Subject: Servo motor with its drive built in

Hello,

We make modular automation for packaging machines and sell it through dealers. Our customers are running out of cabinet space, so we want a servo motor that carries its own drive and bolts straight to the machine. We expect to sell 3,000 a year. It is a premium product: cost matters, but after reliability.

It must give 1.02 kW at 6,000 rpm on a 650 V DC bus, 1.79 N m continuously at low speed and 3.78 N m peak. With the power off it must hold 4 N m, and it must know its position when power returns. The shaft end must carry 260 N sideways at its middle for 20,000 hours.

It mates with an IEC 60072 FF100 face: pilot 80 j6 by 3 mm, and four 7 mm holes on a 100 mm circle. The shaft end is 16 k6 by 40 mm, with a 5 x 5 x 25 key and an M5 thread. Units are chained by our M23 hybrid cable, one in and one out. It carries 276 to 747 V DC at up to 24 A, 58 V control power and Ethernet, and safe torque off comes over that network. Each cable must be able to lead forward or out to its own side. Sensors come in by an 8-pin M12 plug.

Behind the mounting face there is 300 mm of length. With the cable sockets pointing forward, it may be 105 mm wide and stand 90 mm above the shaft's axis. One fitter lifts it into place, so 5.5 kg at most.

Machines are hosed down, so IP66, in air up to 40 °C. IEC 61800-5-1 applies. The fitter sets the network address by hand and reads the status from behind. Dealers must be able to change whatever wears at the shaft end without opening the electronics.

Regards,
Product manager

**Design reasoning**

## What the shaft and the cable demand

At 6,000 rpm, 1.02 kW is 1,020 / 628 = 1.62 N m, so the 1.79 N m at low speed sizes the winding. The 260 N acts 20 mm ahead of the mounting face and sizes the bearings. The 90 mm above the axis decides where the electronics can go, and 40 °C air with a motor in the same body decides how they are kept cool.

## One line, motor first

| Choice | Alternative | Why it loses |
|---|---|---|
| Electronics behind the motor | On top of it | The motor reaches 42 mm above the axis and an angled M23 receptacle is 41.5 mm high. That leaves 6.5 mm of the 90 for electronics, which would also lie on the hot housing |
| Power module on the wall between motor and box | Inside the box | Its loss would heat the air round the controller |
| Brake between stator and rear bearing | Behind the bearing | It takes 30 mm either way, but the bearing span falls from 102 to about 72 mm, and front bearing load rises from 358 to 399 N |
| Extruded motor housing | Die-cast | 1° of draft over 114 mm is 2 mm, on a wall that is 3 mm at the stator |

From the front come flange, motor housing, transition, a 3 mm thermal break, electronics box and cover: 267 mm in all.

## Torque from 28 mm of iron

The stator has 12 slots and the rotor 10 poles. At 6,000 rpm the field turns at 500 Hz, so the laminations are 0.35 mm thick. The bore is 36 mm and the rotor's band 35.1 mm, a running gap of 0.45 mm a side.

The winding gives 0.53 N m per peak ampere, so 1.79 N m takes 3.37 A. A phase is four coils of 104 turns, each turn about 92 mm: 38 m of 0.6 mm wire, 2.3 Ω cold and about 3.4 Ω at 140 °C. The loss is 1.5 × 3.37² × 3.4 = 58 W. Peak torque would take 7.1 A, and takes more as the iron saturates. The drive allows 10.4 A, and the module is rated 15 A, 30 A peak.

Back-EMF at full speed is 1.79 / (1.5 × 3.37) × 628 = 222 V. With reactance I estimate 283 V, against 650 / √3 = 375 V available. At the bottom of the bus range only 159 V is available, so the motor cannot reach 6,000 rpm there.

At full speed each 5.5 g magnet pulls outward with 0.0055 × 628² × 0.0158 = 34 N. A 0.2 mm glass-fibre band holds them at about 10 MPa.

## Shaft, bearings and brake

A 6204 in front locates the shaft. A 6202 behind floats 0.5 mm against a 90 N wave spring. The front bearing carries 260 × 140.5 / 102 = 358 N, or with the spring's thrust at most 0.56 × 358 + 2.3 × 90 = 407 N. With a capacity of about 12.7 kN that gives roughly 84,000 h at 6,000 rpm. Bending at the front bearing is 260 × 38.5 / 785 = 13 MPa; trebled by the circlip's groove it is 39 MPa, against about 250 MPa that C45 bears in fatigue.

The shaft's shoulder is level with the mounting face, which gives the 16 k6 end its full 40 mm; 4 mm further forward, clear of the pilot, it would leave 36 mm. A hub drawn home reaches into the pilot, so the seal's boss lies 1 mm behind the face and the dish round it 4 mm.

The spring-applied brake holds 4.5 N m through a square hub and key. It is screwed to the rear shield, which four M3 screws and a dowel fix to the housing. A multi-turn absolute encoder sits on the shaft's tail.

## Keeping the heat out of the box

The stator is 0.08 to 0.19 mm larger than its bore. Aluminium outgrows steel by 0.07 mm over 80 K on this diameter, so at least 0.01 mm of grip is left in a housing at 100 °C. Heating the housing to 170 °C opens the bore 0.27 mm for assembly.

The transition's 6 mm rear wall is the module's heat plate. The thermal break parts it from the box, and an aluminium heat shield parts the power board from the supply and control boards. It passes their heat to rails in the box.

My estimates, all to be tested, are about 95 °C for the housing, 140 °C for the winding and 86 °C for the control board. Insulation in the slots is therefore PPS and class H film. At 95 °C a touch burns, so wherever hands can reach the housing the machine needs a ventilated guard, and the heat run must be made with it. The motor itself bears a hot-surface sign on its flat top, and its manual asks for the guard. Whether the buyer's machines can have one is an open question to him.

## Keeping water out

Round joints have 1.5 mm O-rings in 1.2 mm gaps, a 20% squeeze. The box's three flat gaskets are squeezed from 1.5 to 1.2 mm. Connectors and switch caps have rings of their own. The shaft has a 20 x 35 x 7 lip seal, open side outward, which comes out from the front.

## Pieces at 3,000 a year

| Piece | Material | Process |
|---|---|---|
| Motor housing, electronics box | 6063-T6 | Extruded, machined, powder-coated; no draft along their length |
| Front flange, transition, rear cover | A380 | Die-cast, machined, powder-coated; drafted walls |
| Rear shield | A380 | Die-cast, turned, tapped |
| Shaft | C45 | Turned, hardened at the seal, ground |
| Rotor core | 11SMnPb30 | Turned, bore ground |
| Balance rings | 6061-T6 | Turned, milled |
| Laminations | M270-35A | Stamped |
| Slot wedges, tooth insulators | PPS-GF40 | Moulded |
| Thermal break | PBT-GF30 V0 | Moulded |
| Light guides | PC | Moulded |
| Heat shield | 5052-H32 | Laser-cut, one bend |
| Earth pad | Stainless 304 | Laser-cut |
| Box gaskets | NBR | Die-cut |
| Switch caps | 6061-T6 | Turned, anodised |
| Four boards | FR4 | Etched, reflowed |

Bearings, seals, magnets, brake, encoder, power module, connectors, hot-surface sign and screws are bought. The flange's pilot is finished on a precision lathe: j6 allows 0.019 mm, and the lathe that turns the rest holds 0.021 mm.

## Boards and leads

The power board stands across the axis with the module soldered to it. It keeps an 8.1 mm barrier between the bus and touchable circuits. Troughs under the module's pins keep them over 4 mm from earth. The supply board stands behind the heat shield, the control board lies over its shelf, and the indicator board sits in the cover behind five windows. Three address switches lie under screwed caps in the roof. The boards are drawn with only their sockets and the power module: chips, switches and lamps aren't in the model yet.

Bus and control power loop from one receptacle to the other, with taps to the boards. Phase leads run along one side, and brake and encoder leads along the other. Their plugs pass windows in the transition, and all but the encoder's pass the shield's too. Two separate channels carry safe torque off: one cuts the gate supply and the other the gate isolator.

Bleed resistors of 0.53 MΩ bring the bus's 3 µF from 747 V to 60 V in 0.53 × 3 × ln (747 / 60) = 4 s. IEC 61800-5-1 asks for 5 s, and four times the resistance would take 16 s. They give off about 1 W on the power board. The rating plate still asks for a minute's wait before opening, as the supply that feeds the bus has capacitors of its own.

## Assembly and service

1. Wind the stator and shrink the housing over it.
2. Fit the balanced rotor with the flange.
3. Add brake, shield, rear bearing, encoder and transition, and stick the hot-surface sign on the housing.
4. Fit the thermal break and power board, then slide on the box with its receptacles already wired. Connect bus and earth through its open end.
5. Slide in the heat shield with the control board, add the supply board and the M12 socket, plug in from behind and fit the caps.
6. Close with the cover. Four M3 x 100 screws hold cover, box and thermal break, with 5 mm of thread in the transition.

## Check against the brief

| Target | Verdict |
|---|---|
| 1.02 kW at 6,000 rpm, 1.79 N m continuous | To be tested in a heat run; the voltage suffices |
| 3.78 N m peak | To be tested; estimated 4.3 N m at 10.4 A |
| Hold 4 N m | Met by the brake's rating, 4.5 N m, if that holds at 95 °C: to be had from its maker and tested |
| Position after power-off | Met, absolute encoder |
| 260 N for 20,000 h | Met for bearing fatigue, 84,000 h. Grease life halves for every 15 K above 70 °C, so 95 °C takes a grease good for 63,000 h at 70 °C, more than ordinary ones give at this speed. Both bearings need a high-temperature grease; its life to be tested |
| FF100 face and shaft end | Met: 40 mm of 16 k6 ahead of a shoulder level with the face; the pilot is held between 79.993 and 80.012 mm, which is j6; four 7 mm holes on 100 mm, 5 x 5 x 25 key, M5 thread |
| Hybrid cable, 24 A, 747 V | Receptacles met, rated 30 A, 850 V; heating of the looped leads to be tested |
| Safe torque off by network | To be tested; two channels provided |
| Sensors by 8-pin M12 | Met |
| Cables forward or sideways | Met; each turns 243° while its neighbour points forward |
| 300 mm long, 105 wide, 90 above axis | Met: 267, 94 over the flange's bulges, 81.3 |
| 5.5 kg | Met by estimate, no more than 4.7 kg |
| IP66, 40 °C, IEC 61800-5-1 | Met in the bus's discharge, 4 s against 5 s; the rest to be tested, with chips of the 105 °C grade, since by estimate ordinary ones miss 40 °C |
| Address by hand, status from behind | Caps and windows provided; switches and lamps must still be laid out under them |
| Shaft-end service | Met for the lip seal, which comes out from the front; to be tested for the front bearing, which must be drawn off forward with the flange |
| Cost | Not costed; to be worked out for 3,000 a year before release |

Weak spots, of which I accept only the last:

- The lip runs at 6.3 m/s and is a wear part, to be replaced within months to a year. In a 95 °C housing friction takes it past the 100 °C that its NBR stands, so the seal must become FKM. The buyer has yet to say whether the interval suits.
- The control board's estimated 86 °C is already above the 85 °C grade of ordinary industrial chips. Its chips and those of the supply and power boards are therefore of the 105 °C grade, which cost more, and the heat run must show that this is enough for the power board, on the hot side of the shield.
- An input cable led straight back lies over the M12 socket.

design.py (build123d, millimetres) builds the pieces and their assembly, and ends with product, the parts list, where each made piece names the folder of its shop programs. Its other words: bodies: what moves as one, the first standing still; joins: how the copies of a body hold; joints: a tree, each at 0 in the pose drawn; holds_by: the pair that keeps a setting, or hand, or load; cables: drawn only; order: each copy with the way it comes from, and how far; show: about six seconds of the product at work; stands: false if it is held, hung or bolted down; mounted: what a wall, door or bench holds; in_place: wound, tied or threaded where it sits; carries: the load of its use; yearly: how many are made in a year; spec: the ratings, loads, sizes and flows of such a product; drives: what moves each axis; tools: tool points with their payload; tolerances: datums, sizes and fits that matter, by piece. Part 1 of 3:

FILE: design.py
"""Integrated servo motor and drive: 100 mm frame, one stack, holding brake, 1.02 kW at 6,000 rpm."""

from math import atan, cos, degrees, radians, sin, sqrt, tan

from build123d import *


# Pieces on the motor's axis are built along their own z, which points to the shaft's end; u is across, v is up.

# ---- Stations along the axis, from the mounting face
FLANGE_T = 10
HOUSING_L = 114
TRANSITION_L = 43.5
BREAK_T = 3
BOX_L = 90
COVER_T = 6.5
X_HOUSING = -FLANGE_T
X_TRANSITION = X_HOUSING - HOUSING_L
X_PLATE = X_TRANSITION - TRANSITION_L
X_BOX = X_PLATE - BREAK_T
X_COVER = X_BOX - BOX_L

# ---- Threads, dowels and O-rings
PITCH = {2.5: 0.45, 3: 0.5, 4: 0.7, 5: 0.8, 8: 0.75}
CLEAR = {2.5: 2.9, 3: 3.4, 4: 4.5}
DOWEL_D, DOWEL_L = 3, 8
DOWEL_TIGHT, DOWEL_FREE = 2.98, 3.03  # reamed
DOWEL_DEPTH = 4.5
CORD = 1.5  # O-rings of the round joints and the connectors
GROOVE_D, GROOVE_W = 75.6, 2
LEAD_IN = 0.5

# ---- Front flange: IEC 60072 FF100, pilot 80 j6
FLANGE_W, FLANGE_R, FLANGE_DRAFT = 89.4, 4, 1
BOLT_CIRCLE, BOLT_HOLE = 100, 7
PILOT_D, PILOT_H, PILOT_WALL = 80, 3, 3
FRONT_SCREW = (-24, 38)  # one of four, a quarter turn apart
BULGE_R = 9
AXIS_Z = FRONT_SCREW[1] + BULGE_R
FRONT_SINK_D, FRONT_SINK = 8, 4.5
FRONT_DOWEL = (17, 38.7)
FLANGE_RIM, FLANGE_POCKET = 2, 3  # pockets in the mounting face core it out
BORE_D, SPIGOT_D, SPIGOT_L, SPIGOT_WALL = 78, 77.97, 6, 3
FLANGE_WEB = 4
X_BOSS, X_DISH = -1, -4  # the seal's boss and the dish round it: a hub drawn home stays clear of both
SEAL_D, SEAL_W, SEAL_LIP_D = 35, 7, 31  # DIN 3760 seal 20 x 35 x 7
X_SEAL = -8.5  # its inner face
FRONT_BEARING = (20, 47, 14)  # 6204
X_FRONT_BEARING = -11.5  # its outer face
X_FRONT_RING = X_FRONT_BEARING - FRONT_BEARING[2]
FRONT_GROOVE_D, FRONT_GROOVE_W = 49.5, 1.85  # DIN 472, 47
FRONT_HUB_D, X_FRONT_HUB, FRONT_RELIEF_D = 56, -30, 42

# ---- Motor housing
TUBE_R, TUBE_BORE = 42, 75  # bore as extruded
BACK_HALF, BACK_R = 28.5, 4  # the flat back and belly
RIB_HALF, RIB_TIP = 27.5, 44.2  # the ribbed sides
FLUTE_FROM, FLUTE_TO = 9.5, 19
EDGE_R = 0.8
SIGN_R, SIGN_T = 14.5, 0.2  # hot-surface sign on the flat back
REAR_SCREW = (37, -23.3)  # one of four, a quarter turn apart
REAR_DOWEL = (-16.5, 38.7)
HOUSING_FRONT_TAP, HOUSING_REAR_TAP = 12, 8
INNER_RIB_R, INNER_RIB_W, X_INNER_RIBS = 34.8, 6.6, -96  # they take the shield's screws and dowel, and are bored away ahead of this
SHIELD_SCREW_TURNS, SHIELD_DOWEL_TURN, SHIELD_TAP = (45, 135, 225, 315), 270, 10

# ---- Stator: 12 slots
SLOTS, SHEETS, SHEET_T = 12, 80, 0.35
STACK_L = SHEETS * SHEET_T
X_STACK = -41  # its front face
X_STACK_END = X_STACK - STACK_L
X_STACK_MID = X_STACK - STACK_L / 2
STATOR_D, STATOR_BORE = 78.1, 36  # shrunk in so that it stays tight in a housing at 100 C
TOOTH_W, SHOE_AT, YOKE_AT, SLOT_MOUTH = 5.2, 19.6, 34.5, 2.2
WELD_NOTCHES, WELD_NOTCH_D, WELD_NOTCH_TURN = 4, 2, 30
LINER_T, CUFF = 0.25, 3  # each slot's liner stands this far beyond both ends of the stack
LINER_L = STACK_L + 2 * CUFF
WEDGE_BAR, WEDGE_STEM = 0.8, 1.2
BOBBIN_PLAY, BOBBIN_WALL, BOBBIN_BRIDGE, BOBBIN_R = 0.1, 1.1, 4, 1
INNER_CHEEK, OUTER_CHEEK = (4, 6.5), (8.6, 9.5)  # half width and height
MOULD_DRAFT = 0.6
THERMISTOR, THERMISTOR_R = (7, 4.4, 3), 25.5  # over its sleeves
COIL_FROM, COIL_TO = 20.75, 33.5
COIL_HALF = (4.8, 8.25)  # at its inner and outer face, leaving 1.4 for the winding needle
COIL_EYE = TOOTH_W / 2 + LINER_T
COIL_END = [BOBBIN_BRIDGE + half - COIL_EYE for half in COIL_HALF]

# ---- Shaft: IEC 60072 end 16 x 40, DIN 6885 key 5 x 5 x 25
SHAFT_D, SHAFT_END = 16.01, 40  # 16 k6
X_SHOULDER = 0  # level with the mounting face
KEY_W, KEY_DEPTH, KEY_L, X_KEY = 5, 3, 25, 5.5
KEYWAY_W = 4.97  # P9: the keys are tight between its flanks
END_TAP, END_TAP_L, END_CENTRE = 5, 12.5, 7
SEAL_TRACK_D, FRONT_SEAT_D, COLLAR_D, CORE_SEAT_D, NECK_D, HUB_SEAT_D, REAR_SEAT_D, TAIL_D = 19.95, 20.01, 26, 20.03, 19.5, 17, 15.01, 14
FRONT_CLIP = (19, 1.3, 1.2)  # DIN 471, 20: groove, its width, thickness
HUB_CLIP = (16.2, 1.1, 1)  # DIN 471, 17
X_HUB, HUB_L, HUB_KEY_L = -83, 9.5, 8
X_TAIL = -130
TAPER_D, TAPER_L, TAPER = 8, 7.5, 1 / 3  # encoder's 1:3 stub
TAIL_TAP_L = 14.5

# ---- Rotor: 10 poles
POLES, MAGNET_R, MAGNET_T, MAGNET_ARC = 10, 14.25, 3, 32
CORE_D, CORE_BORE = 28.4, 20  # leaves 0.05 of glue under the magnets
BAND_BORE, BAND_T = 34.7, 0.2  # leaves 0.1 of glue over them
RING_D, RING_T, RING_RECESS = 34.6, 4, 28.8
RING_BORE = 19.97  # aluminium on steel: it stays tight on a hot rotor
RING_TOOTH = (0.9, 1.5)  # width and height
X_COLLAR, X_CORE_SEAT = X_STACK + RING_T, X_STACK_END - RING_T

# ---- Rear shield, brake and encoder
X_SHIELD, SHIELD_L, SHIELD_WEB, SHIELD_RIM_R = -113, 16, 4, 35.6
SHIELD_PLAY = 0.5  # it is screwed to the housing, and this stays free behind it so that the outer joint closes
SHIELD_GROOVES = (-6, -12.2)
SHIELD_HUB_D, SHIELD_HUB_L = 43, 19
REAR_BEARING = (15, 35, 11)  # 6202
X_REAR_BEARING = -115  # its front face
SUPPORT_D, SUPPORT_T = 21, 1.5  # DIN 988 washer, the inner ring's shoulder
X_WAVE = X_REAR_BEARING - REAR_BEARING[2]
WAVE_L, REAR_FLOAT, REAR_LIP_D = 2, 0.5, 31  # the outer ring floats as the housing warms
REAR_GROOVE_D, REAR_GROOVE_W = 37, 1.6  # DIN 472, 35
WINDOW_R, FAR_WINDOW, NEAR_WINDOW = 35.5, (23.2, 22), (6.8, 16)  # the leads' plugs pass them: inner edge and height; width and arc
SLEEVE_L, SLEEVE_WALL = 7, 0.7
BRAKE_D, BRAKE_BORE, BRAKE_BODY, BRAKE_PILOT, BRAKE_SCREW_R = 62, 28, 19, 1, 27
BRAKE_COIL = (16.5, 23, 14)  # inner and outer radius, depth
ARMATURE_T, DISC_T, DISC_D, BRAKE_PLATE_T, BRAKE_GAP = 4, 4, 47, 3, 0.1
BRAKE_SCREW_TURNS, BRAKE_TAP = (60, 120, 240, 300), 8
BRAKE_OUTLET = (195, 14, 3.6)  # turn, height and diameter of the leads' hole
BRAKE_SPRINGS, BRAKE_SPRING_D, BRAKE_SPRING_L = 6, 4, 10
HUB_SQUARE, HUB_D = 24, 30
ENCODER_D, ENCODER_L, ENCODER_SCREW_R, ENCODER_PLATE = 36, 23, 23.5, 0.5
X_ENCODER = X_SHIELD - SHIELD_HUB_L
X_STUB_SEAT = -133

# ---- Transition
BOX_W = 79.5
TRANSITION_ROWS = [(0, FLANGE_W, 2 * TUBE_R), (-35, 83.4, 82), (-TRANSITION_L, BOX_W, BOX_W)]  # z, width, height
POCKET_BACK, POCKET_FLOOR, POCKET_R = 33.3, 15, 4
POCKET_FROM, POCKET_TO = -10, -34.7
SIDE_RUN_OUT, BELLY_RUN_OUT = (POCKET_BACK, -21), (37.3, -23)  # where the corner channels end
SLIDE_DRAFT, CORE_DRAFT = 2, 1.6
TRANSITION_WALL, TRANSITION_FLOOR, TRANSITION_ROOM_R = 3, 6, 38.2
TRANSITION_SEAT = X_TRANSITION - (X_SHIELD - SHIELD_L) + SHIELD_PLAY
# Place, diameter and depth of the pins that core the corners out
FRONT_CORE, INNER_CORE, OUTER_CORE = ((36.8, 23.3), 6, 35), ((28.6, 28.6), 4, 14), ((36.3, 30), 4, 18)
DRIVER_HOLE = 4.2  # lets a straight driver reach the pocket screws
PAD_L, PAD_W, PAD_T, X_PAD, PAD_U = 6.2, 9.5, 0.5, -130.7, -39

# ---- Electronics box and rear cover
BOX_CORNER, BOX_SIDE = 37.1, 25.3  # the bevels of the sides
ROOM, ROOM_WIDE, BAY_HALF, ROOM_R = 31.5, 35.5, 15, 4.5
BOX_SCREW, BOX_SCREW_L, BOX_SCREW_TAP = (33.6, 35.6), 100, 6
SCREW_WAY = 4.4  # as extruded, with play for the profile's tolerance
RAIL_FOOT, RAIL_DEPTH, RAIL_PLAY = 9, 3, 0.2  # the heat shield's shelf slides in them
PEGS, PEG_D, PEG_L, PEG_HOLE = [(37, 23.3), (-23.3, 37)], 2.8, 3.5, 3  # the thermal break fits one way only
GASKET_W, GASKET_T = 2.3, 1.5
REBATE_W, REBATE = 3.2, 1.2  # the squeezed gasket has room to spread
LIP_PLAY, LIP_T, LIP_SILL = 0.2, 2, 0.6
LUG_FROM, LUG_KEY, LUG_H, LUG_DRAFT = 22, 16, 3.7, 3
COVER_SINK_D, COVER_SINK = 5.9, 4.5
COVER_WALL, COVER_DRAFT = 3, 1.5
FACET_FROM, FACET_DROP, FACET_RAMP = -20.7, 3.4, 8.5
FACET_SLOPE = FACET_DROP / (BOX_W / 2 + FACET_FROM)
WINDOWS, WINDOW_PITCH, WINDOW_GAP, WINDOW_T = 5, 8.1, 0.7, 1.2
LAMP_U, STEM_D, STEM_HOLE, STEM_TIP = -26, 3, 3.1, 2
COVER_BOSS, COVER_BOSS_D, COVER_BOSS_H = (-14, 15), 7, 4  # and its mirror
ROOF = BOX_W / 2

# ---- On the roof
X_HYBRID, HYBRID_Y, HYBRID_HOLES, HYBRID_PORT = -185, 16, 20.4, 19  # M23 angled receptacles
HYBRID_W, HYBRID_EAR, HYBRID_BLOCK, HYBRID_NECK = 26, 3, 7, 11
HYBRID_WAIST, HYBRID_HEEL, HEEL_FROM, LID_SCREW = 25, 29, 21, -8.7
HYBRID_AXIS, HYBRID_TOP, HYBRID_R, HYBRID_BARREL = 27.7, 41.5, 13.5, 25.5
INPUT_NOSE, OUTPUT_NOSE = 49.5, 58
SWIVEL_IN, SWIVEL_OUT = 5, 238  # how far each turns toward and away from its neighbour
M12_AT, M12_W, M12_T, M12_HOLES, M12_H, M12_PORT = (-250.5, -4.4), 20, 3, 14, 15, 10.5  # IEC 61076-2-101 M12 x 1
CAPS, X_CAP, CAP_PITCH, CAP_Y = 3, -211, 10.5, -14.7
CAP_D, CAP_H, CAP_CROWN = 10, 2.7, 25
CAP_SLOT = (1.5, 7.5, 1.2)  # as wide as the smallest end mill
CAP_THREAD, CAP_SHANK, CAP_NECK = 8, 8, (6.9, 1.5)  # its hole shows the whole dial
CAP_SEAT, CAP_GLAND, CAP_GROOVE = (8.6, 3), (8.5, 2.7), (7.05, 0.5, 2)  # diameter and depths
ROOF_TAP = 5.8

# ---- Boards and their carrier
BOARD_T, BOARD_HOLE = 1.6, 3.2
SHORT_SPACER, LONG_SPACER, SPACER_AF, SPACER_STUD = 10, 30, 5.5, 6
SPACERS = [(-25.5, -25), (-25.5, -2.5), (25.5, -25)]
FOURTH_SPACER = (25.5, -2.5)  # behind the heat shield only: ahead of it the phase leads pass
X_POWER = X_PLATE - SHORT_SPACER
X_CARRIER = X_POWER - BOARD_T - LONG_SPACER
CARRIER_T, CARRIER_W, CARRIER_FOOT, CARRIER_TOP, CARRIER_L = 1.5, 60, -30, 13, 41
SHELF_W, SHELF_FROM, SHELF_NOTCH = 68, 7, (39, 14)  # the notch's width, and where it starts
X_SUPPLY = X_CARRIER - CARRIER_T - SHORT_SPACER
EARTH_AT, EARTH_POST, EARTH_AF, EARTH_NOTCH = (-26.5, -13.5), 15, 7, 10  # on the transition's bare heat plate
POST_D, POST_L = 4.2, 12
POWER_BOARD, POWER_TAB = (61, 61, (0, 0)), (26, 4)  # length, width, centre; the tab in the floor's bay
SUPPLY_BOARD = (60, 38, (0, -11))
CONTROL_BOARD = (46, 58, (0, 0))
INDICATOR_BOARD = (21, 40, (20, 0))
X_CONTROL, CONTROL_V = -225.5, CARRIER_TOP - CARRIER_T + POST_L  # its switches stand right under the roof
CONTROL_HOLES = [(x, side * 24) for x in (9, -19) for side in (-1, 1)]
INDICATOR_HOLES = [(-COVER_BOSS[0], side * COVER_BOSS[1]) for side in (-1, 1)]
X_INDICATOR = X_COVER + COVER_BOSS_H + BOARD_T
MODULE, MODULE_V, MODULE_SCREW, MODULE_ROW, FOIL_T = (36, 22.7, 3.1), -1, 16, 14, 0.2  # DIP 36 x 23
MODULE_CONTROL_PINS = [15.2, 13.4, 9.9, 8.1, 4.6, 2.8, *(-1 - 1.5 * k for k in range(11))]
MODULE_POWER_PINS = [-13.5, -10.2, -6.9, -1.6, 3.6, 8.8, 14]
MODULE_HOLES, HEAD_HOLE = (0.9, 1.5), 6
PEDESTAL_W, TROUGH = 17.5, (41, 10, 2.5)  # the plate is sunk under both rows of pins, which keeps them 4.2 from earth
BARRIER, EARTH_GAP = 8.1, 4  # creepage from the bus to touchable circuits, and to earth (IEC 61800-5-1)
PWM = ["HU", "HV", "HW", "LU", "LV", "LW"]
# What the ribbons between the boards carry, way by way
GATE_RIBBON = ["REPORT", "FAULT", "+3V3", "IV-", "IV+", "STO_B", *PWM, "IU-", "IU+", "GND", "STO_A"]
RAILS_RIBBON = ["+5V", "GND", "+5V", "GND", "BRAKE", "STO_A", "SEEN1", "SEEN2", "SEEN3", "SEEN4"]

# Keyed headers: pitch, end, width, height, top of the plug, wall, hole
HEADERS = {"signal": (1.25, 1.5, 3.2, 4.2, 5.7, 0.5, 0.5), "supply": (2, 2, 4.5, 6, 8, 0.6, 0.8), "power": (6.35, 3, 8, 10, 17, 1, 1.8)}
# Each socket: board, kind, ways, x and y on the board, turn
SOCKETS = {
    "bus": ("power", "power", 2, -24, -9, 90),
    "motor": ("power", "power", 3, 0, -29.5, 0),
    "thermistor": ("power", "signal", 2, -24, 2, 0),
    "gate": ("power", "signal", 16, 28, 15.5, 90),
    "control power": ("supply", "supply", 2, -26.5, -13.5, 90),
    "brake": ("supply", "supply", 2, 26.5, -13.5, 90),
    "rails out": ("supply", "signal", 10, -13, 5.5, 0),
    "inputs": ("supply", "signal", 6, 1, 5.5, 0),
    "gate link": ("control back", "signal", 16, 20.5, -9, 90),
    "rails in": ("control back", "signal", 10, 20.5, 11.5, 90),
    "feedback": ("control back", "signal", 4, 15, -15, 90),
    "network in": ("control back", "signal", 4, 15, -5.5, 90),
    "network out": ("control back", "signal", 4, 15, 5.5, 90),
    "lamps out": ("control back", "signal", 6, 15, 14.5, 90),
    "lamps in": ("indicator back", "signal", 6, -14, -5, 90),
}


# ---- Helpers

def pinwheel(u, v):
    """A place and its three fellows, a quarter turn apart."""
    return [(u, v), (-v, u), (-u, -v), (v, -u)]


def corners(u, v):
    return [(u, v), (-u, v), (-u, -v), (u, -v)]


def polar(r, angle):
    return r * cos(radians(angle)), r * sin(radians(angle))


def outline(points, plane=Plane.XY):
    """A closed outline; a third number is that corner's radius."""
    with BuildSketch(plane) as sketch:
        Polygon(*[p[:2] for p in points], align=None)
        for p in points:
            if len(p) > 2:
                fillet(sketch.vertices().sort_by_distance((p[0], p[1], 0))[0], p[2])
    return sketch.sketch


def turned(profile, mode=Mode.ADD):
    """Revolves a profile of (r, z) about z."""
    revolve(outline(profile, Plane.XZ), Axis.Z, mode=mode)


def tube(inner, outer, z0, z1, mode=Mode.ADD):
    turned([(inner / 2, z0), (outer / 2, z0), (outer / 2, z1), (inner / 2, z1)], mode)


def drill_point(d):
    return d / 2 / tan(radians(59))


def tap_drill(d, depth):
    """Diameter and depth of the hole for a thread of that depth."""
    return d - PITCH[d], depth + 2 * PITCH[d]


def cut_at(places, profile, face):
    """Sinks a turned hole of that profile at each place on a face."""
    with BuildPart() as hole:
        turned(profile)
    with Locations(*[face.location * Pos(u, v) for u, v in places]):
        add(hole.part, mode=Mode.SUBTRACT)


def drilled(places, d, depth, face):
    cut_at(places, [(0, 0), (d / 2, 0), (d / 2, -depth), (0, -depth - drill_point(d))], face)


def tapped(places, d, depth, face):
    core, deep = tap_drill(d, depth)
    cut_at(places, [(0, 0), (d / 2, 0), (d / 2, -depth), (core / 2, -depth), (core / 2, -deep), (0, -deep - drill_point(core))], face)


def reamed(places, d, face):
    """A dowel's hole, with its lead-in and the pilot drill's end."""
    pilot, deep = DOWEL_D - 0.2, DOWEL_DEPTH + 0.6
    cut_at(places, [(0, 0), (d / 2 + 0.3, 0), (d / 2, -0.3), (d / 2, -DOWEL_DEPTH), (pilot / 2, -DOWEL_DEPTH), (pilot / 2, -deep), (0, -deep - drill_point(pilot))], face)


def cored(places, d, depth, face, stock=0.0):
    """A cast hole, with draft, through the stock on its face."""
    slope = tan(radians(CORE_DRAFT))
    cut_at(places, [(0, stock), (d / 2 + slope * stock, stock), (d / 2 - slope * depth, -depth, d / 5), (0, -depth)], face)


def bored(places, d, z0, z1):
    cut_at(places, [(0, z0), (d / 2, z0), (d / 2, z1), (0, z1)], Plane.XY)


def behind(z):
    """A face that looks to the rear; u runs the other way on it."""
    return Plane(origin=(0, 0, z), x_dir=(-1, 0, 0), z_dir=(0, 0, -1))


def flipped(places):
    return [(-u, v) for u, v in places]


def lead_windows(z):
    """The motor's leads pass the far window, the brake's and the encoder's the near one."""
    (edge, high), (wide, arc) = FAR_WINDOW, NEAR_WINDOW
    with BuildSketch(Plane.XY.offset(z)) as windows:
        with Locations((edge, 0)):
            Rectangle(WINDOW_R, high, align=(Align.MIN, Align.CENTER))
        Circle(WINDOW_R, mode=Mode.INTERSECT)
        fillet([p for p in windows.vertices() if abs(p.Y) > 1], 1.8)
        with BuildLine(mode=Mode.PRIVATE) as way:
            CenterArc((0, 0), WINDOW_R - wide / 2, 180 - arc / 2, arc)
        SlotArc(way.edge(), wide)
    return windows.sketch


# ---- Motor: flange, housing, shield

def flange_outline():
    with BuildSketch() as plate:
        RectangleRounded(FLANGE_W, FLANGE_W, FLANGE_R)
        square = plate.vertices()
        with Locations(*pinwheel(*FRONT_SCREW)):
            Circle(BULGE_R)
        fillet([p for p in plate.vertices() if abs(max(abs(p.X), abs(p.Y)) - FLANGE_W / 2) < 0.001 and min(p.distance_to(q) for q in square) > 1], 3)
    return plate.sketch


BOLTS = [polar(BOLT_CIRCLE / 2, 45 + 90 * k) for k in range(4)]
SPIGOT_END = -FLANGE_T - SPIGOT_L
SPIGOT_GROOVE = -FLANGE_T - 2
# The flange's turned faces, as (r, z)
SPIGOT = [(SPIGOT_D / 2 - LEAD_IN, SPIGOT_END), (SPIGOT_D / 2, SPIGOT_END + 2 * LEAD_IN), (SPIGOT_D / 2, -FLANGE_T)]
SEAL_BORE = [(SEAL_D / 2 + LEAD_IN, X_BOSS), (SEAL_D / 2, X_BOSS - 2 * LEAD_IN), (SEAL_D / 2, X_SEAL), (SEAL_LIP_D / 2, X_SEAL)]
FRONT_SEAT = [(FRONT_BEARING[1] / 2 + LEAD_IN, X_FRONT_HUB), (FRONT_BEARING[1] / 2, X_FRONT_HUB + LEAD_IN), (FRONT_BEARING[1] / 2, X_FRONT_BEARING),
              (FRONT_RELIEF_D / 2, X_FRONT_BEARING), (FRONT_RELIEF_D / 2, X_SEAL - 1.2), (SEAL_LIP_D / 2, X_SEAL - 1.2)]

# Its cast faces
PILOT_DISH = [(SEAL_D / 2 + PILOT_WALL, X_BOSS), (SEAL_D / 2 + PILOT_WALL + 0.5, X_DISH, 1), (PILOT_D / 2 - PILOT_WALL - 0.5, X_DISH, 1), (PILOT_D / 2 - PILOT_WALL, PILOT_H),
              (0, PILOT_H), (0, X_BOSS)]
HUB_END = (FRONT_HUB_D / 2 - 0.7, X_FRONT_HUB)
HUB_RECESS = [(FRONT_HUB_D / 2 - 0.35, SPIGOT_END), (FRONT_HUB_D / 2, X_DISH - FLANGE_WEB, 1.5), (SPIGOT_D / 2 - SPIGOT_WALL - 0.6, X_DISH - FLANGE_WEB, 1.5), (SPIGOT_D / 2 - SPIGOT_WALL, SPIGOT_END)]


def flange_pockets(stock=0.0):
    rim, r = FLANGE_W / 2 - FLANGE_RIM, PILOT_D / 2 + 1
    with BuildPart() as pockets:
        for near, far in ((7, 29.5), (-7, -18.5)):
            with BuildSketch() as wedge:
                with Locations(((near + far) / 2, rim)):
                    Rectangle(abs(far - near), r / 2, align=(Align.CENTER, Align.MAX))
                Circle(r, mode=Mode.SUBTRACT)
                fillet(wedge.vertices(), 1)
            extrude(wedge.sketch, -FLANGE_POCKET, taper=6)
            if stock:
                extrude(wedge.sketch, stock)
    return [pocket.rotate(Axis.Z, 90 * k) for pocket in pockets.solids() for k in range(4)]


def make_front_flange():
    pilot = PILOT_D / 2
    with BuildPart() as flange:
        extrude(flange_outline(), -FLANGE_T, taper=FLANGE_DRAFT)
        # Pilot, dished round the seal's boss
        turned([(0, 0), (pilot, 0), (pilot, PILOT_H - LEAD_IN), (pilot - LEAD_IN, PILOT_H), (0, PILOT_H)])
        turned(PILOT_DISH, Mode.SUBTRACT)
        add(flange_pockets(), mode=Mode.SUBTRACT)
        # Spigot and bearing hub
        turned([(0, -FLANGE_T), (0, X_FRONT_HUB), HUB_END, HUB_RECESS[0], *SPIGOT])
        turned(HUB_RECESS, Mode.SUBTRACT)
        tube(GROOVE_D, BORE_D + 1, SPIGOT_GROOVE, SPIGOT_GROOVE - GROOVE_W, Mode.SUBTRACT)
        turned([(0, X_BOSS), *SEAL_BORE, *FRONT_SEAT[::-1], (0, X_FRONT_HUB)], Mode.SUBTRACT)
        tube(FRONT_RELIEF_D, FRONT_GROOVE_D, X_FRONT_RING, X_FRONT_RING - FRONT_GROOVE_W, Mode.SUBTRACT)
        bored(BOLTS, BOLT_HOLE, 0, -FLANGE_T)
        bored(pinwheel(*FRONT_SCREW), CLEAR[4], 0, -FLANGE_T)
        bored(pinwheel(*FRONT_SCREW), FRONT_SINK_D, 0, -FRONT_SINK)
        reamed(flipped([FRONT_DOWEL]), DOWEL_FREE, behind(-FLANGE_T))
    return flange.part


def housing_outline():
    """A tube with a flat back and belly, and three ribs on each side."""
    def on_tube(v):
        return sqrt(TUBE_R ** 2 - v ** 2)

    with BuildSketch() as section:
        Circle(TUBE_R)
        Rectangle(3 * TUBE_R, 2 * on_tube(BACK_HALF) + 2, mode=Mode.INTERSECT)
        RectangleRounded(2 * BACK_HALF, 2 * TUBE_R, BACK_R)
        Rectangle(2 * RIB_TIP, 2 * FLUTE_FROM)
        with Locations(*[(0, side * (FLUTE_TO + RIB_HALF) / 2) for side in (-1, 1)]):
            Rectangle(2 * RIB_TIP, RIB_HALF - FLUTE_TO)
        fillet([p for p in section.vertices() if 1 < abs(p.Y) < TUBE_R - BACK_R - 1], EDGE_R)
    return section.sketch


SHIELD_SCREWS = [polar(INNER_RIB_R, turn) for turn in SHIELD_SCREW_TURNS]
SHIELD_DOWEL = polar(INNER_RIB_R, SHIELD_DOWEL_TURN)


def housing_room():
    """The bore as extruded, with its five ribs"""
    with BuildSketch() as room:
        Circle(TUBE_BORE / 2)
        with Locations(*[Rot(0, 0, turn) * Pos(INNER_RIB_R + 3, 0) for turn in (*SHIELD_SCREW_TURNS, SHIELD_DOWEL_TURN)]):
            SlotCenterToCenter(6, INNER_RIB_W, mode=Mode.SUBTRACT)
        fillet([p for p in room.vertices() if abs(p.Y) > 1 and Vector(p).length > TUBE_BORE / 2 - 0.01], 1)
    return room.sketch


def housing_bore(face, depth, inner):
    """The profile of a bored end, from its mouth inward; depth is signed."""
    way = 1 if depth > 0 else -1
    return [(BORE_D / 2 + LEAD_IN, face), (BORE_D / 2, face + way * 2 * LEAD_IN), (BORE_D / 2, face + depth), (inner, face + depth)]


RIB_CREST = INNER_RIB_R - INNER_RIB_W / 2
STATOR_SEAT = [*housing_bore(0, X_STACK_END - X_HOUSING, TUBE_BORE / 2), (TUBE_BORE / 2, X_INNER_RIBS - X_HOUSING), (RIB_CREST - 0.5, X_INNER_RIBS - X_HOUSING)]
SHIELD_SEAT = housing_bore(-HOUSING_L, X_SHIELD - X_TRANSITION, RIB_CREST - 0.5)


def make_motor_housing():
    shoulder = behind(X_SHIELD - X_HOUSING)
    with BuildPart() as housing:
        extrude(housing_outline(), -HOUSING_L)
        extrude(housing_room(), HOUSING_L, dir=(0, 0, -1), mode=Mode.SUBTRACT)
        for seat in (STATOR_SEAT, SHIELD_SEAT):
            turned([(0, seat[0][1]), *seat[:-1], (0, seat[-1][1])], Mode.SUBTRACT)
        tapped(pinwheel(*FRONT_SCREW), 4, HOUSING_FRONT_TAP, Plane.XY)
        tapped(flipped(pinwheel(*REAR_SCREW)), 4, HOUSING_REAR_TAP, behind(-HOUSING_L))
        tapped(flipped(SHIELD_SCREWS), 3, SHIELD_TAP, shoulder)
        reamed([FRONT_DOWEL], DOWEL_TIGHT, Plane.XY)
        reamed(flipped([REAR_DOWEL]), DOWEL_TIGHT, behind(-HOUSING_L))
        reamed(flipped([SHIELD_DOWEL]), DOWEL_TIGHT, shoulder)
    return housing.part


def make_warning_sign():
    """The hot-surface triangle; its tip points to the shaft's end, so that it reads from behind"""
    with BuildPart() as sign:
        with BuildSketch() as triangle:
            RegularPolygon(SIGN_R, 3)
            fillet(triangle.vertices(), 1.5)
        extrude(amount=SIGN_T)
    return sign.part


BRAKE_SCREWS = [polar(BRAKE_SCREW_R, turn) for turn in BRAKE_SCREW_TURNS]
ENCODER_SCREWS = [(0, side * ENCODER_SCREW_R) for side in (-1, 1)]
BRAKE_BOSS_L, ENCODER_TAP = 6, 7
REAR_GROOVE = X_WAVE - WAVE_L + 0.1 - X_SHIELD
SHIELD_RIM = [(SPIGOT_D / 2 - LEAD_IN, -SHIELD_L), (SPIGOT_D / 2, 2 * LEAD_IN - SHIELD_L), (SPIGOT_D / 2, -2 * LEAD_IN), (SPIGOT_D / 2 - LEAD_IN, 0)]
REAR_LIP = X_REAR_BEARING + REAR_FLOAT - X_SHIELD
REAR_SEAT = [(REAR_BEARING[1] / 2 + LEAD_IN, -SHIELD_HUB_L), (REAR_BEARING[1] / 2, LEAD_IN - SHIELD_HUB_L), (REAR_BEARING[1] / 2, REAR_LIP), (REAR_LIP_D / 2, REAR_LIP), (REAR_LIP_D / 2, 0)]
SHIELD_HOLLOW = [(SHIELD_HUB_D / 2 - 0.5, -SHIELD_HUB_L), (SHIELD_HUB_D / 2, -SHIELD_WEB, 1.5), (SHIELD_RIM_R, -SHIELD_WEB), (SHIELD_RIM_R + 0.45, -SHIELD_L)]


def shield_bosses(stock=0.0):
    """For the brake's screws, the encoder's screws, and its own screws and dowel; stock is left on those that are faced."""
    for places, d, length in ((BRAKE_SCREWS, 9, BRAKE_BOSS_L), (ENCODER_SCREWS, 8.5, SHIELD_HUB_L + stock), ([*SHIELD_SCREWS, SHIELD_DOWEL], 7.5, SHIELD_L + stock)):
        with BuildSketch(Plane.XY.offset(1 - SHIELD_WEB)) as feet:
            with Locations(*places):
                Circle(d / 2)
        extrude(feet.sketch, SHIELD_WEB - 1 - length, taper=2)


def make_rear_shield():
    """Carries the rear bearing, the brake and the encoder, and centres the transition on the housing"""
    with BuildPart() as shield:
        turned([*REAR_SEAT[::-1], *SHIELD_HOLLOW, *SHIELD_RIM])
        shield_bosses()
        for z in SHIELD_GROOVES:
            tube(GROOVE_D, BORE_D + 1, z, z - GROOVE_W, Mode.SUBTRACT)
        tube(REAR_BEARING[1] - 1, REAR_GROOVE_D, REAR_GROOVE, REAR_GROOVE - REAR_GROOVE_W, Mode.SUBTRACT)
        extrude(lead_windows(0), -SHIELD_WEB, taper=2, mode=Mode.SUBTRACT)
        bored(BRAKE_SCREWS, CLEAR[4], 0, -BRAKE_BOSS_L)
        bored(SHIELD_SCREWS, CLEAR[3], 0, -SHIELD_L)
        bored([SHIELD_DOWEL], DOWEL_FREE, 0, -SHIELD_L)
        tapped(ENCODER_SCREWS, 3, ENCODER_TAP, behind(-SHIELD_HUB_L))
    return shield.part


# ---- Stator

HALF_SLOT = 180 / SLOTS
SHOE_TIP = SHOE_AT * tan(radians(HALF_SLOT)) - SLOT_MOUTH / 2 / cos(radians(HALF_SLOT))
LINER_TIP = SHOE_TIP - 0.1


def in_slot(along, across, *radius):
    """A place measured on a tooth, as seen from the middle of the slot beside it."""
    at = Vector(along, across).rotate(Axis.Z, -HALF_SLOT)
    return at.X, at.Y, *radius


def other_side(side):
    return [(p[0], -p[1], *p[2:]) for p in side[::-1]]


def slot_points():
    """One slot, about the line between two teeth, from its mouth round to its mouth."""
    side = [(STATOR_BORE / 2 - 1.5, -SLOT_MOUTH / 2), *[in_slot(*p, SHEET_T / 2) for p in ((SHOE_AT, SHOE_TIP), (SHOE_AT, TOOTH_W / 2), (YOKE_AT, TOOTH_W / 2))]]
    return [*side, (YOKE_AT / cos(radians(HALF_SLOT)), 0), *other_side(side)]


def make_lamination():
    """Electrical steel, varnished on both sides"""
    with BuildPart() as sheet:
        with BuildSketch():
            Circle(STATOR_D / 2)
            Circle(STATOR_BORE / 2, mode=Mode.SUBTRACT)
            with PolarLocations(0, SLOTS, HALF_SLOT):
                add(outline(slot_points()), mode=Mode.SUBTRACT)
            with PolarLocations(STATOR_D / 2, WELD_NOTCHES, WELD_NOTCH_TURN):
                Circle(WELD_NOTCH_D / 2, mode=Mode.SUBTRACT)
        extrude(amount=SHEET_T)
    return sheet.part


def slot_lining(inset):
    """The slot's wall from one shoe round to the other, that far inside the iron."""
    r = 2 * LINER_T - inset
    side = [in_slot(SHOE_AT + inset, LINER_TIP), in_slot(SHOE_AT + inset, TOOTH_W / 2 + inset, r), in_slot(YOKE_AT - inset, TOOTH_W / 2 + inset, r)]
    return [*side, ((YOKE_AT - inset) / cos(radians(HALF_SLOT)), 0, r), *other_side(side)]


def make_slot_liner():
    """One unbroken film between the wire and the iron"""
    with BuildPart() as liner:
        extrude(outline(slot_lining(0) + slot_lining(LINER_T)[::-1]), LINER_L / 2, both=True)
    return liner.part


WEDGE_FACES = (SHOE_AT + LINER_T + WEDGE_BAR, SHOE_AT + LINER_T)
WEDGE_CREST, WEDGE_FOOT, WEDGE_TIP = ((at / cos(radians(HALF_SLOT)), 0) for at in (*WEDGE_FACES, YOKE_AT - 2 * LINER_T))
WEDGE_EDGE = [in_slot(at, COIL_EYE + LINER_T) for at in WEDGE_FACES]
WEDGE_UNDERSIDE = [*WEDGE_EDGE, WEDGE_FOOT, *other_side(WEDGE_EDGE)]


def make_slot_wedge():
    """Its bar shuts the slot over the liner's lips, and its stem parts the two coils"""
    with BuildPart() as wedge:
        extrude(outline([*WEDGE_UNDERSIDE, WEDGE_CREST]), LINER_L / 2, both=True)
        with BuildSketch(Plane.YZ.offset(WEDGE_FOOT[0])):
            Rectangle(WEDGE_STEM, LINER_L)
        extrude(amount=WEDGE_TIP[0] - WEDGE_FOOT[0], taper=MOULD_DRAFT)
    return wedge.part


def bridge_room():
    """Cores the insulator's bridge out from below."""
    with BuildPart() as room:
        with BuildSketch():
            with Locations(((SHOE_AT + YOKE_AT) / 2, 0)):
                Rectangle(YOKE_AT - SHOE_AT, TOOTH_W - 2 * BOBBIN_WALL)
        extrude(amount=BOBBIN_BRIDGE - BOBBIN_WALL, taper=2)
    return room.part


def make_tooth_insulator():
    """Caps a tooth's end between the cuffs of two liners, and carries the end turns"""
    first, last = SHOE_AT - BOBBIN_PLAY - BOBBIN_WALL / 2, YOKE_AT + BOBBIN_PLAY + BOBBIN_WALL / 2
    foot, crown = TOOTH_W / 2, TOOTH_W / 2 - BOBBIN_BRIDGE * tan(radians(MOULD_DRAFT))
    with BuildPart() as bobbin:
        bridge = [(-foot, 0), (foot, 0), (crown, BOBBIN_BRIDGE, BOBBIN_R), (-crown, BOBBIN_BRIDGE, BOBBIN_R)]
        extrude(outline(bridge, Plane.YZ.offset(first)), last - first, dir=(1, 0, 0))
        for x, (half, high) in ((first, INNER_CHEEK), (last, OUTER_CHEEK)):
            with BuildSketch():
                with Locations((x, 0)):
                    Rectangle(BOBBIN_WALL, 2 * half)
            extrude(amount=high, taper=MOULD_DRAFT)
        add(bridge_room(), mode=Mode.SUBTRACT)
    return bobbin.part


def make_coil():
    """104 turns of 0.6 mm wire on one tooth"""
    with BuildPart() as coil:
        for x, half, end in zip((COIL_FROM, COIL_TO), COIL_HALF, COIL_END):
            with BuildSketch(Plane.YZ.offset(x)):
                RectangleRounded(2 * half, STACK_L + 2 * end, half - COIL_EYE + BOBBIN_R)
        loft()
        with BuildSketch(Plane.YZ.offset(COIL_FROM)):
            RectangleRounded(2 * COIL_EYE, STACK_L + 2 * BOBBIN_BRIDGE, BOBBIN_R)
        extrude(amount=COIL_TO - COIL_FROM, mode=Mode.SUBTRACT)
    return coil.part


def coil_end(r):
    """How far the end turns stand beyond the stack at that radius."""
    return COIL_END[0] + (COIL_END[1] - COIL_END[0]) * (r - COIL_FROM) / (COIL_TO - COIL_FROM)


def make_thermistor():
    """Bead and leads lie in two shrunk sleeves, and are wired to the live side of the power board"""
    with BuildPart() as bead:
        with Locations((0, 0, THERMISTOR[2] / 2)):
            Box(*THERMISTOR)
        fillet(bead.edges().group_by(Axis.Z)[-1], 1.2)
    return bead.part


# ---- Rotor

X_FRONT_CLIP = X_FRONT_BEARING + FRONT_CLIP[1]
X_HUB_END = X_HUB - HUB_L
X_HUB_KEY = X_HUB - HUB_L / 2
# Each step of the shaft from its end to its tail: diameter, and where it stops
SHAFT_STEPS = [(SHAFT_D, X_SHOULDER), (SEAL_TRACK_D, X_FRONT_CLIP - 0.5), (FRONT_SEAT_D, X_FRONT_RING), (COLLAR_D, X_COLLAR), (CORE_SEAT_D, X_CORE_SEAT),
               (NECK_D, X_HUB), (HUB_SEAT_D, X_REAR_BEARING + SUPPORT_T), (REAR_SEAT_D, X_WAVE), (TAIL_D, X_TAIL)]
SHAFT_GROOVES = [(FRONT_CLIP[0], X_FRONT_CLIP, X_FRONT_BEARING), (HUB_CLIP[0], X_HUB_END, X_HUB_END - HUB_CLIP[1])]
TAPER_BORE = [(TAPER_D / 2, X_TAIL), ((TAPER_D - TAPER * TAPER_L) / 2, X_TAIL + TAPER_L)]


def shaft_profile(stock=()):
    """The outline from the shaft's end to its tail, with a lead-in where a part slides on; stock is added to the diameters named."""
    points, start = [], SHAFT_END
    sizes = [0, *[d for d, _ in SHAFT_STEPS], 0]
    for (d, stop), before, after in zip(SHAFT_STEPS, sizes, sizes[2:]):
        r = (d + dict(stock).get(d, 0)) / 2
        points += [(r - LEAD_IN, start), (r, start - LEAD_IN)] if d - before > 1.5 and d != COLLAR_D else [(r, start)]
        points += [(r, stop + 0.3), (r - 0.3, stop)] if d - after > 0.9 and d != COLLAR_D else [(r, stop)]
        start = stop
    return points


def make_shaft():
    with BuildPart() as shaft:
        turned([(0, SHAFT_END), *shaft_profile(), (0, X_TAIL)])
        for d, z0, z1 in SHAFT_GROOVES:
            tube(d, COLLAR_D, z0, z1, Mode.SUBTRACT)
        # Keyways: the output's runs out at the end, the brake hub's is closed
        for d, middle, length in ((SHAFT_D, X_KEY + KEY_L, 2 * KEY_L), (HUB_SEAT_D, X_HUB_KEY, HUB_KEY_L)):
            with BuildSketch(Plane(origin=(0, d / 2 - KEY_DEPTH, middle), x_dir=(0, 0, 1), z_dir=(0, 1, 0))):
                SlotOverall(length, KEYWAY_W)
            extrude(amount=KEY_W, mode=Mode.SUBTRACT)
        tapped([(0, 0)], END_TAP, END_TAP_L, Plane.XY.offset(SHAFT_END))
        turned([(0, SHAFT_END), (END_CENTRE / 2, SHAFT_END), (0, SHAFT_END - END_CENTRE / 2)], Mode.SUBTRACT)
        turned([(0, X_TAIL), *TAPER_BORE, (0, X_TAIL + TAPER_L)], Mode.SUBTRACT)
        tapped([(0, 0)], 3, TAIL_TAP_L, behind(X_TAIL))
    return shaft.part


CORE_OUTSIDE = [(CORE_D / 2 - 0.3, -STACK_L), (CORE_D / 2, 0.3 - STACK_L), (CORE_D / 2, 0)]
CORE_INSIDE = [(CORE_BORE / 2 + LEAD_IN, -STACK_L), (CORE_BORE / 2, LEAD_IN - STACK_L), (CORE_BORE / 2, -LEAD_IN), (CORE_BORE / 2 + LEAD_IN, 0)]


def make_rotor_core():
    """The magnets' back iron"""
    with BuildPart() as core:
        turned([*CORE_OUTSIDE, *CORE_INSIDE[::-1]])
    return core.part


RING_OUTSIDE = [(RING_D / 2 - LEAD_IN, RING_T), (RING_D / 2, RING_T - 2 * LEAD_IN), (RING_D / 2, -RING_TOOTH[1])]
RING_INSIDE = [(RING_RECESS / 2, -RING_TOOTH[1]), (RING_RECESS / 2, 0), (RING_BORE / 2 + LEAD_IN, 0), (RING_BORE / 2, LEAD_IN), (RING_BORE / 2, RING_T - LEAD_IN), (RING_BORE / 2 + LEAD_IN, RING_T)]


def make_balance_ring():
    """Its teeth space the magnets, its rim leads the band over them, and the unbalance is drilled out of its back"""
    wide, high = RING_TOOTH
    with BuildPart() as ring:
        turned([*RING_OUTSIDE, *RING_INSIDE])
        with BuildSketch():
            Circle(RING_D)
            with PolarLocations(RING_D / 2, POLES, 180 / POLES):
                Rectangle(RING_D - CORE_BORE, wide, mode=Mode.SUBTRACT)
        extrude(amount=-high, mode=Mode.SUBTRACT)
    return ring.part


def make_magnet():
    with BuildPart() as magnet:
        with BuildSketch(Plane.XZ.rotated((0, 0, -MAGNET_ARC / 2))):
            with Locations((MAGNET_R, -STACK_L)):
                Rectangle(MAGNET_T, STACK_L, align=Align.MIN)
        revolve(axis=Axis.Z, revolution_arc=MAGNET_ARC)
    return magnet.part


def make_ring(inner, outer, length):
    with BuildPart() as ring:
        tube(inner, outer, 0, length)
    return ring.part


def make_key(length):
    with BuildPart() as key:
        with BuildSketch():
            SlotOverall(length, KEY_W)
        extrude(amount=KEY_W)
    return key.part


def make_circlip(inner, outer, thick, lug_r):
    """An open retaining ring with its two eyes."""
    with BuildPart() as clip:
        with BuildSketch():
            with Locations(polar(lug_r, 90 + degrees(3 / lug_r)), polar(lug_r, 90 - degrees(3 / lug_r))) as eyes:
                Circle(1.8)
            add(make_ring(inner, outer, thick).faces().sort_by(Axis.Z)[-1].moved(Pos(0, 0, -thick)))
            with Locations(*eyes.local_locations):
                Circle(0.8, mode=Mode.SUBTRACT)
            Rectangle(2, outer, align=(Align.CENTER, Align.MIN), mode=Mode.SUBTRACT)
        extrude(amount=thick)
    return clip.part


def bearing_rings(bore, outside, width, between):
    return make_ring(bore, between, width), make_ring(between + 0.6, outside, width)


def make_shaft_seal():
    """Its open side faces out, so that a jet or gear oil presses the lip on; a second lip keeps grease under it."""
    lip, rim, wall = SEAL_TRACK_D / 2, SEAL_D / 2, 1.6
    with BuildPart() as seal:
        turned([(rim, SEAL_W), (rim, 0), (lip, 0), (lip, 0.4), (lip + 0.8, 1.4), (lip + 0.8, 3.5), (lip, 4.8), (lip, 5.2), (lip + 1, 6.2), (lip + 2.6, 6.2), (lip + 2.6, wall),
                (rim - wall, wall), (rim - wall, SEAL_W)])
    return seal.part


def make_o_ring(bore, cord):
    with BuildPart() as ring:
        Torus((bore + cord) / 2, cord / 2)
    return ring.part


# ---- Brake, drawn released, and encoder

Z_DISC = BRAKE_BODY + ARMATURE_T + BRAKE_GAP
Z_BRAKE_PLATE = Z_DISC + DISC_T + BRAKE_GAP
BRAKE_POSTS = [polar(BRAKE_SCREW_R, 120 * k) for k in range(3)]
BRAKE_SPRING_PLACES = [polar(BRAKE_SCREW_R, 360 / BRAKE_SPRINGS * (k + 0.5)) for k in range(BRAKE_SPRINGS)]


def make_brake_body():
    """A pilot centres it in the shield, and it is screwed on from behind."""
    inner, outer, deep = BRAKE_COIL
    with BuildPart() as body:
        tube(BRAKE_BORE, BRAKE_D, 0, BRAKE_BODY)
        turned([(BRAKE_BORE / 2, 0), (REAR_LIP_D / 2 - 0.03, 0), (REAR_LIP_D / 2 - 0.03, 0.3 - BRAKE_PILOT), (REAR_LIP_D / 2 - 0.3, -BRAKE_PILOT), (BRAKE_BORE / 2, -BRAKE_PILOT)])
        tube(2 * inner, 2 * outer, BRAKE_BODY - deep, BRAKE_BODY, Mode.SUBTRACT)
        bored(BRAKE_SCREWS, 4, 0, BRAKE_TAP)
        bored(BRAKE_SPRING_PLACES, BRAKE_SPRING_D + 0.2, BRAKE_BODY - BRAKE_SPRING_L, BRAKE_BODY)
        turn, high, d = BRAKE_OUTLET
        with BuildSketch(Plane(origin=(*polar(outer - 1, turn), high), z_dir=(*polar(1, turn), 0))):
            Circle(d / 2)
        extrude(amount=BRAKE_D / 2, mode=Mode.SUBTRACT)
    return body.part


def brake_plate_outline():
    with BuildSketch() as plate:
        Circle(BRAKE_D / 2)
        Circle(HUB_D / 2 + 1.5, mode=Mode.SUBTRACT)
    return plate.sketch


def make_brake_armature():
    with BuildPart() as armature:
        extrude(brake_plate_outline(), ARMATURE_T)
        bored(BRAKE_POSTS, 6.1, 0, ARMATURE_T)
    return armature.part


def make_brake_plate():
    """The counter plate, on three posts that take the armature's torque."""
    with BuildPart() as plate:
        extrude(brake_plate_outline(), BRAKE_PLATE_T)
        with BuildSketch():
            with Locations(*BRAKE_POSTS):
                Circle(3)
        extrude(amount=BRAKE_BODY - Z_BRAKE_PLATE)
    return plate.part


def hub_outline(play=0.0):
    with BuildSketch() as square:
        Rectangle(HUB_SQUARE + play, HUB_SQUARE + play)
        Circle((HUB_D + play) / 2, mode=Mode.INTERSECT)
    return square.sketch


def make_brake_disc():
    with BuildPart() as disc:
        with BuildSketch():
            Circle(DISC_D / 2)
            add(hub_outline(0.06), mode=Mode.SUBTRACT)
        extrude(amount=DISC_T)
    return disc.part


def make_brake_hub():
    with BuildPart() as hub:
        with BuildSketch():
            add(hub_outline())
            Circle(HUB_SEAT_D / 2, mode=Mode.SUBTRACT)
            Rectangle(KEY_W, HUB_SEAT_D / 2 + KEY_W - KEY_DEPTH + 0.3, align=(Align.CENTER, Align.MIN), mode=Mode.SUBTRACT)
        extrude(amount=HUB_L)
        chamfer(hub.faces().sort_by(Axis.Z)[0].outer_wire().edges(), LEAD_IN)
    return hub.part

def make_encoder():
    """Its origin is on the spring plate; the body stands along z."""
    with BuildPart() as encoder:
        with BuildSketch():
            Circle(ENCODER_D / 2 + 2)
            SlotCenterToCenter(2 * ENCODER_SCREW_R, 8, rotation=90)
            with Locations(*ENCODER_SCREWS):
                Circle(CLEAR[3] / 2, mode=Mode.SUBTRACT)
        extrude(amount=ENCODER_PLATE)
        turned([(0, 0), (12, 0), (12, 2), (ENCODER_D / 2, 2), (ENCODER_D / 2, ENCODER_L, 1), (0, ENCODER_L)])
        turned([(0, 0), (4.6, 0), (4.6, 4), (6.1, 4), (6.1, ENCODER_L - 3), (4, ENCODER_L - 3), (4, ENCODER_L), (0, ENCODER_L)], Mode.SUBTRACT)
    return encoder.part


def make_encoder_stub():
    """Its origin is at the mouth of the shaft's taper."""
    tip, seat, plate = TAPER_L - 0.5, X_TAIL - X_STUB_SEAT, X_TAIL - X_ENCODER
    top = plate + ENCODER_L - 3.1
    with BuildPart() as stub:
        turned([(CLEAR[3] / 2, -tip), ((TAPER_D - TAPER * tip) / 2, -tip), (TAPER_D / 2, 0), (4.5, 0.5), (4.5, plate + 4.1), (6, plate + 4.1), (6, top), (3.2, top), (3.2, seat), (CLEAR[3] / 2, seat)])
    return stub.part


# ---- Transition

def corner_cut(tip, floor, run_out, reach=60, front=0.0):
    """The corner channel's run-out and the screw pocket beside it, both open toward +u."""
    back, end = run_out
    slope = tan(radians(SLIDE_DRAFT))
    rear = [(reach, POCKET_TO - slope * (reach - back)), (reach, front)]
    with BuildPart() as channel:
        extrude(outline([(tip, front), (tip, -5, 15), (back, end, 15), (back, POCKET_TO, POCKET_R), *rear], Plane.XZ), 50, dir=(0, -1, 0))
        with BuildSketch(Plane.XY.offset(1)):
            Polygon((tip - 1, -50), (reach, -50), (reach, -floor + slope * (reach - TUBE_R)), (tip - 1, -floor + slope * (tip - 1 - TUBE_R)), align=None)
            Circle(TUBE_R, mode=Mode.SUBTRACT)
        extrude(amount=-TRANSITION_L, mode=Mode.INTERSECT)
    with BuildPart() as pocket:
        flare = slope * (reach - POCKET_BACK)
        extrude(outline([(POCKET_BACK, POCKET_FROM), (POCKET_BACK, POCKET_TO, POCKET_R), (reach, POCKET_TO - flare), (reach, POCKET_FROM)], Plane.XZ), 50, dir=(0, -1, 0))
        extrude(outline([(POCKET_BACK, -POCKET_FLOOR - 0.4, 1), (POCKET_BACK, -floor - 2), (reach, -floor - 2 - flare), (reach, flare - POCKET_FLOOR - 0.4)]), TRANSITION_L, dir=(0, 0, -1), mode=Mode.INTERSECT)
        add(channel.part)
    return pocket.part


def corner_cuts(**sizes):
    side, belly = corner_cut(BACK_HALF, RIB_HALF, SIDE_RUN_OUT, **sizes), corner_cut(RIB_HALF, BACK_HALF, BELLY_RUN_OUT, **sizes)
    return [cut.rotate(Axis.Z, 90 * k) for k, cut in enumerate((side, belly, side, belly))]


def transition_room():
    """The encoder's room: round, less the walls of the four pockets."""
    with BuildSketch(Plane.XY.offset(-TRANSITION_SEAT)) as room:
        Circle(TRANSITION_ROOM_R)
        with PolarLocations(0, 4):
            with Locations((POCKET_BACK - TRANSITION_WALL + 10, TRANSITION_WALL - POCKET_FLOOR - 15)):
                Rectangle(20, 30, mode=Mode.SUBTRACT)
        fillet([p for p in room.vertices() if abs(p.Y) > 1], 2)
    return room.sketch


TRANSITION_BORE = [(BORE_D / 2 + LEAD_IN, 0), (BORE_D / 2, -2 * LEAD_IN), (BORE_D / 2, -TRANSITION_SEAT)]
MODULE_SCREWS = [(side * MODULE_SCREW, MODULE_V) for side in (-1, 1)]


def transition_casting(stock=0.0):
    """Before its holes; stock is left on both end faces and in the shield's seat."""
    rows = [(z + stock * way, w, h) for (z, w, h), way in zip(TRANSITION_ROWS, (1, 0, -1))]
    floor = TRANSITION_FLOOR - TRANSITION_L
    with BuildPart() as casting:
        for z, w, h in rows:
            with BuildSketch(Plane.XY.offset(z)):
                RectangleRounded(w, h, 1)
        loft(ruled=True)
        add(corner_cuts(front=stock), mode=Mode.SUBTRACT)
        extrude(transition_room(), floor + TRANSITION_SEAT, taper=1.3, mode=Mode.SUBTRACT)
        if stock:
            turned([(0, stock), (BORE_D / 2 - stock + 0.1, stock), (BORE_D / 2 - stock - 0.1, stock - TRANSITION_SEAT), (0, stock - TRANSITION_SEAT)], Mode.SUBTRACT)
            extrude(transition_room(), stock, mode=Mode.SUBTRACT)
        else:
            turned([(0, 0), *TRANSITION_BORE, (0, -TRANSITION_SEAT)], Mode.SUBTRACT)
        extrude(lead_windows(floor), -TRANSITION_FLOOR - 1, taper=2, mode=Mode.SUBTRACT)
        with BuildSketch(Plane.XY.offset(-TRANSITION_L)) as troughs:
            with Locations(*[(0, MODULE_V + side * (PEDESTAL_W + TROUGH[1]) / 2) for side in (-1, 1)]):
                RectangleRounded(*TROUGH[:2], 2)
        extrude(troughs.sketch, TROUGH[2], taper=5, mode=Mode.SUBTRACT)
        if stock:
            extrude(troughs.sketch, -stock, mode=Mode.SUBTRACT)
        cored(pinwheel(*FRONT_CORE[0]), *FRONT_CORE[1:], Plane.XY, stock)
        cored(pinwheel(*INNER_CORE[0]), *INNER_CORE[1:], behind(-TRANSITION_L), stock)
        cored(flipped(pinwheel(*OUTER_CORE[0])[::2]), *OUTER_CORE[1:], behind(-TRANSITION_L), stock)
    return casting.part


def make_transition():
    """Joins motor and box; its rear wall is the power module's heat plate."""
    rear = behind(-TRANSITION_L)
    with BuildPart() as transition:
        add(transition_casting())
        bored(pinwheel(*REAR_SCREW), CLEAR[4], 0, POCKET_FROM)
        bored(pinwheel(*REAR_SCREW), DRIVER_HOLE, POCKET_TO + POCKET_R, -TRANSITION_L)
        bored(SPACERS + MODULE_SCREWS, 3, TRANSITION_FLOOR - TRANSITION_L, -TRANSITION_L)
        bored([EARTH_AT], 4, TRANSITION_FLOOR - TRANSITION_L, -TRANSITION_L)
        tapped(corners(*BOX_SCREW), 3, BOX_SCREW_TAP, rear)
        drilled(flipped(PEGS), PEG_HOLE, DOWEL_DEPTH, rear)
        reamed([REAR_DOWEL], DOWEL_FREE, Plane.XY)
    return transition.part


def make_earth_pad():
    """Bare face for a bonding strap's clamp; the protective earth does not pass through it."""
    with BuildPart() as pad:
        with BuildSketch():
            RectangleRounded(PAD_L, PAD_W, 0.5)
        extrude(amount=PAD_T)
    return pad.part


# ---- Electronics box

def box_outline():
    half = BOX_W / 2
    side = [(BOX_CORNER, -half, EDGE_R), (half, -BOX_SIDE), (half, BOX_SIDE), (BOX_CORNER, half, EDGE_R)]
    return outline(side + [(-p[0], -p[1], *p[2:]) for p in side])


def box_room(grow=0.0):
    """The inside: square, with a bay for the leads in each side and one in the floor"""
    root, r = BAY_HALF + ROOM_WIDE - ROOM, ROOM_R
    bay = [(ROOM, -root, r), (ROOM_WIDE, -BAY_HALF, r), (ROOM_WIDE, BAY_HALF, r), (ROOM, root, r), (ROOM, ROOM, r)]
    with BuildSketch() as room:
        add(outline([*bay, (-ROOM, ROOM, r), *[(-u, -v, r) for u, v, _ in bay], *[(v, -u, r) for u, v, _ in bay]]))
        if grow:
            offset(amount=grow)
    return room.sketch


def box_passage():
    """The room as extruded, with a slotted rail at the top of each side bay"""
    with BuildSketch() as passage:
        add(box_room())
        with Locations(*[(side * (ROOM + ROOM_R), (RAIL_FOOT + LUG_FROM) / 2) for side in (-1, 1)]):
            Rectangle(2 * ROOM_R, LUG_FROM - RAIL_FOOT, mode=Mode.SUBTRACT)
        with Locations((0, CARRIER_TOP - CARRIER_T / 2)):
            Rectangle(2 * (ROOM + RAIL_DEPTH), CARRIER_T + 2 * RAIL_PLAY)
        fillet([p for p in passage.vertices() if RAIL_FOOT - 1 < p.Y < CARRIER_TOP + 1], 0.4)
    return passage.sketch


def box_lip():
    """The band just inside the box's mouth, which keeps the gasket out"""
    with BuildSketch() as lip:
        add(box_room(-LIP_PLAY))
        add(box_room(-LIP_PLAY - LIP_T), mode=Mode.SUBTRACT)
    return lip.sketch


def box_lugs():
    """Where the lip rises into the box: at the corners to centre it, and in the floor's bay so that it goes on one way up"""
    with BuildSketch() as lugs:
        with Locations(*corners(LUG_FROM + ROOM / 2, LUG_FROM + ROOM / 2)):
            Rectangle(ROOM, ROOM)
        with Locations((0, -ROOM_WIDE)):
            Rectangle(LUG_KEY, ROOM)
        add(box_lip(), mode=Mode.INTERSECT)
    return lugs.sketch


def box_lug_solids(foot=0.0):
    with BuildPart() as lugs:
        with BuildSketch(Plane.XY.offset(foot)):
            add(box_lugs())
        extrude(amount=LUG_H - foot, taper=LUG_DRAFT)
    return lugs.part
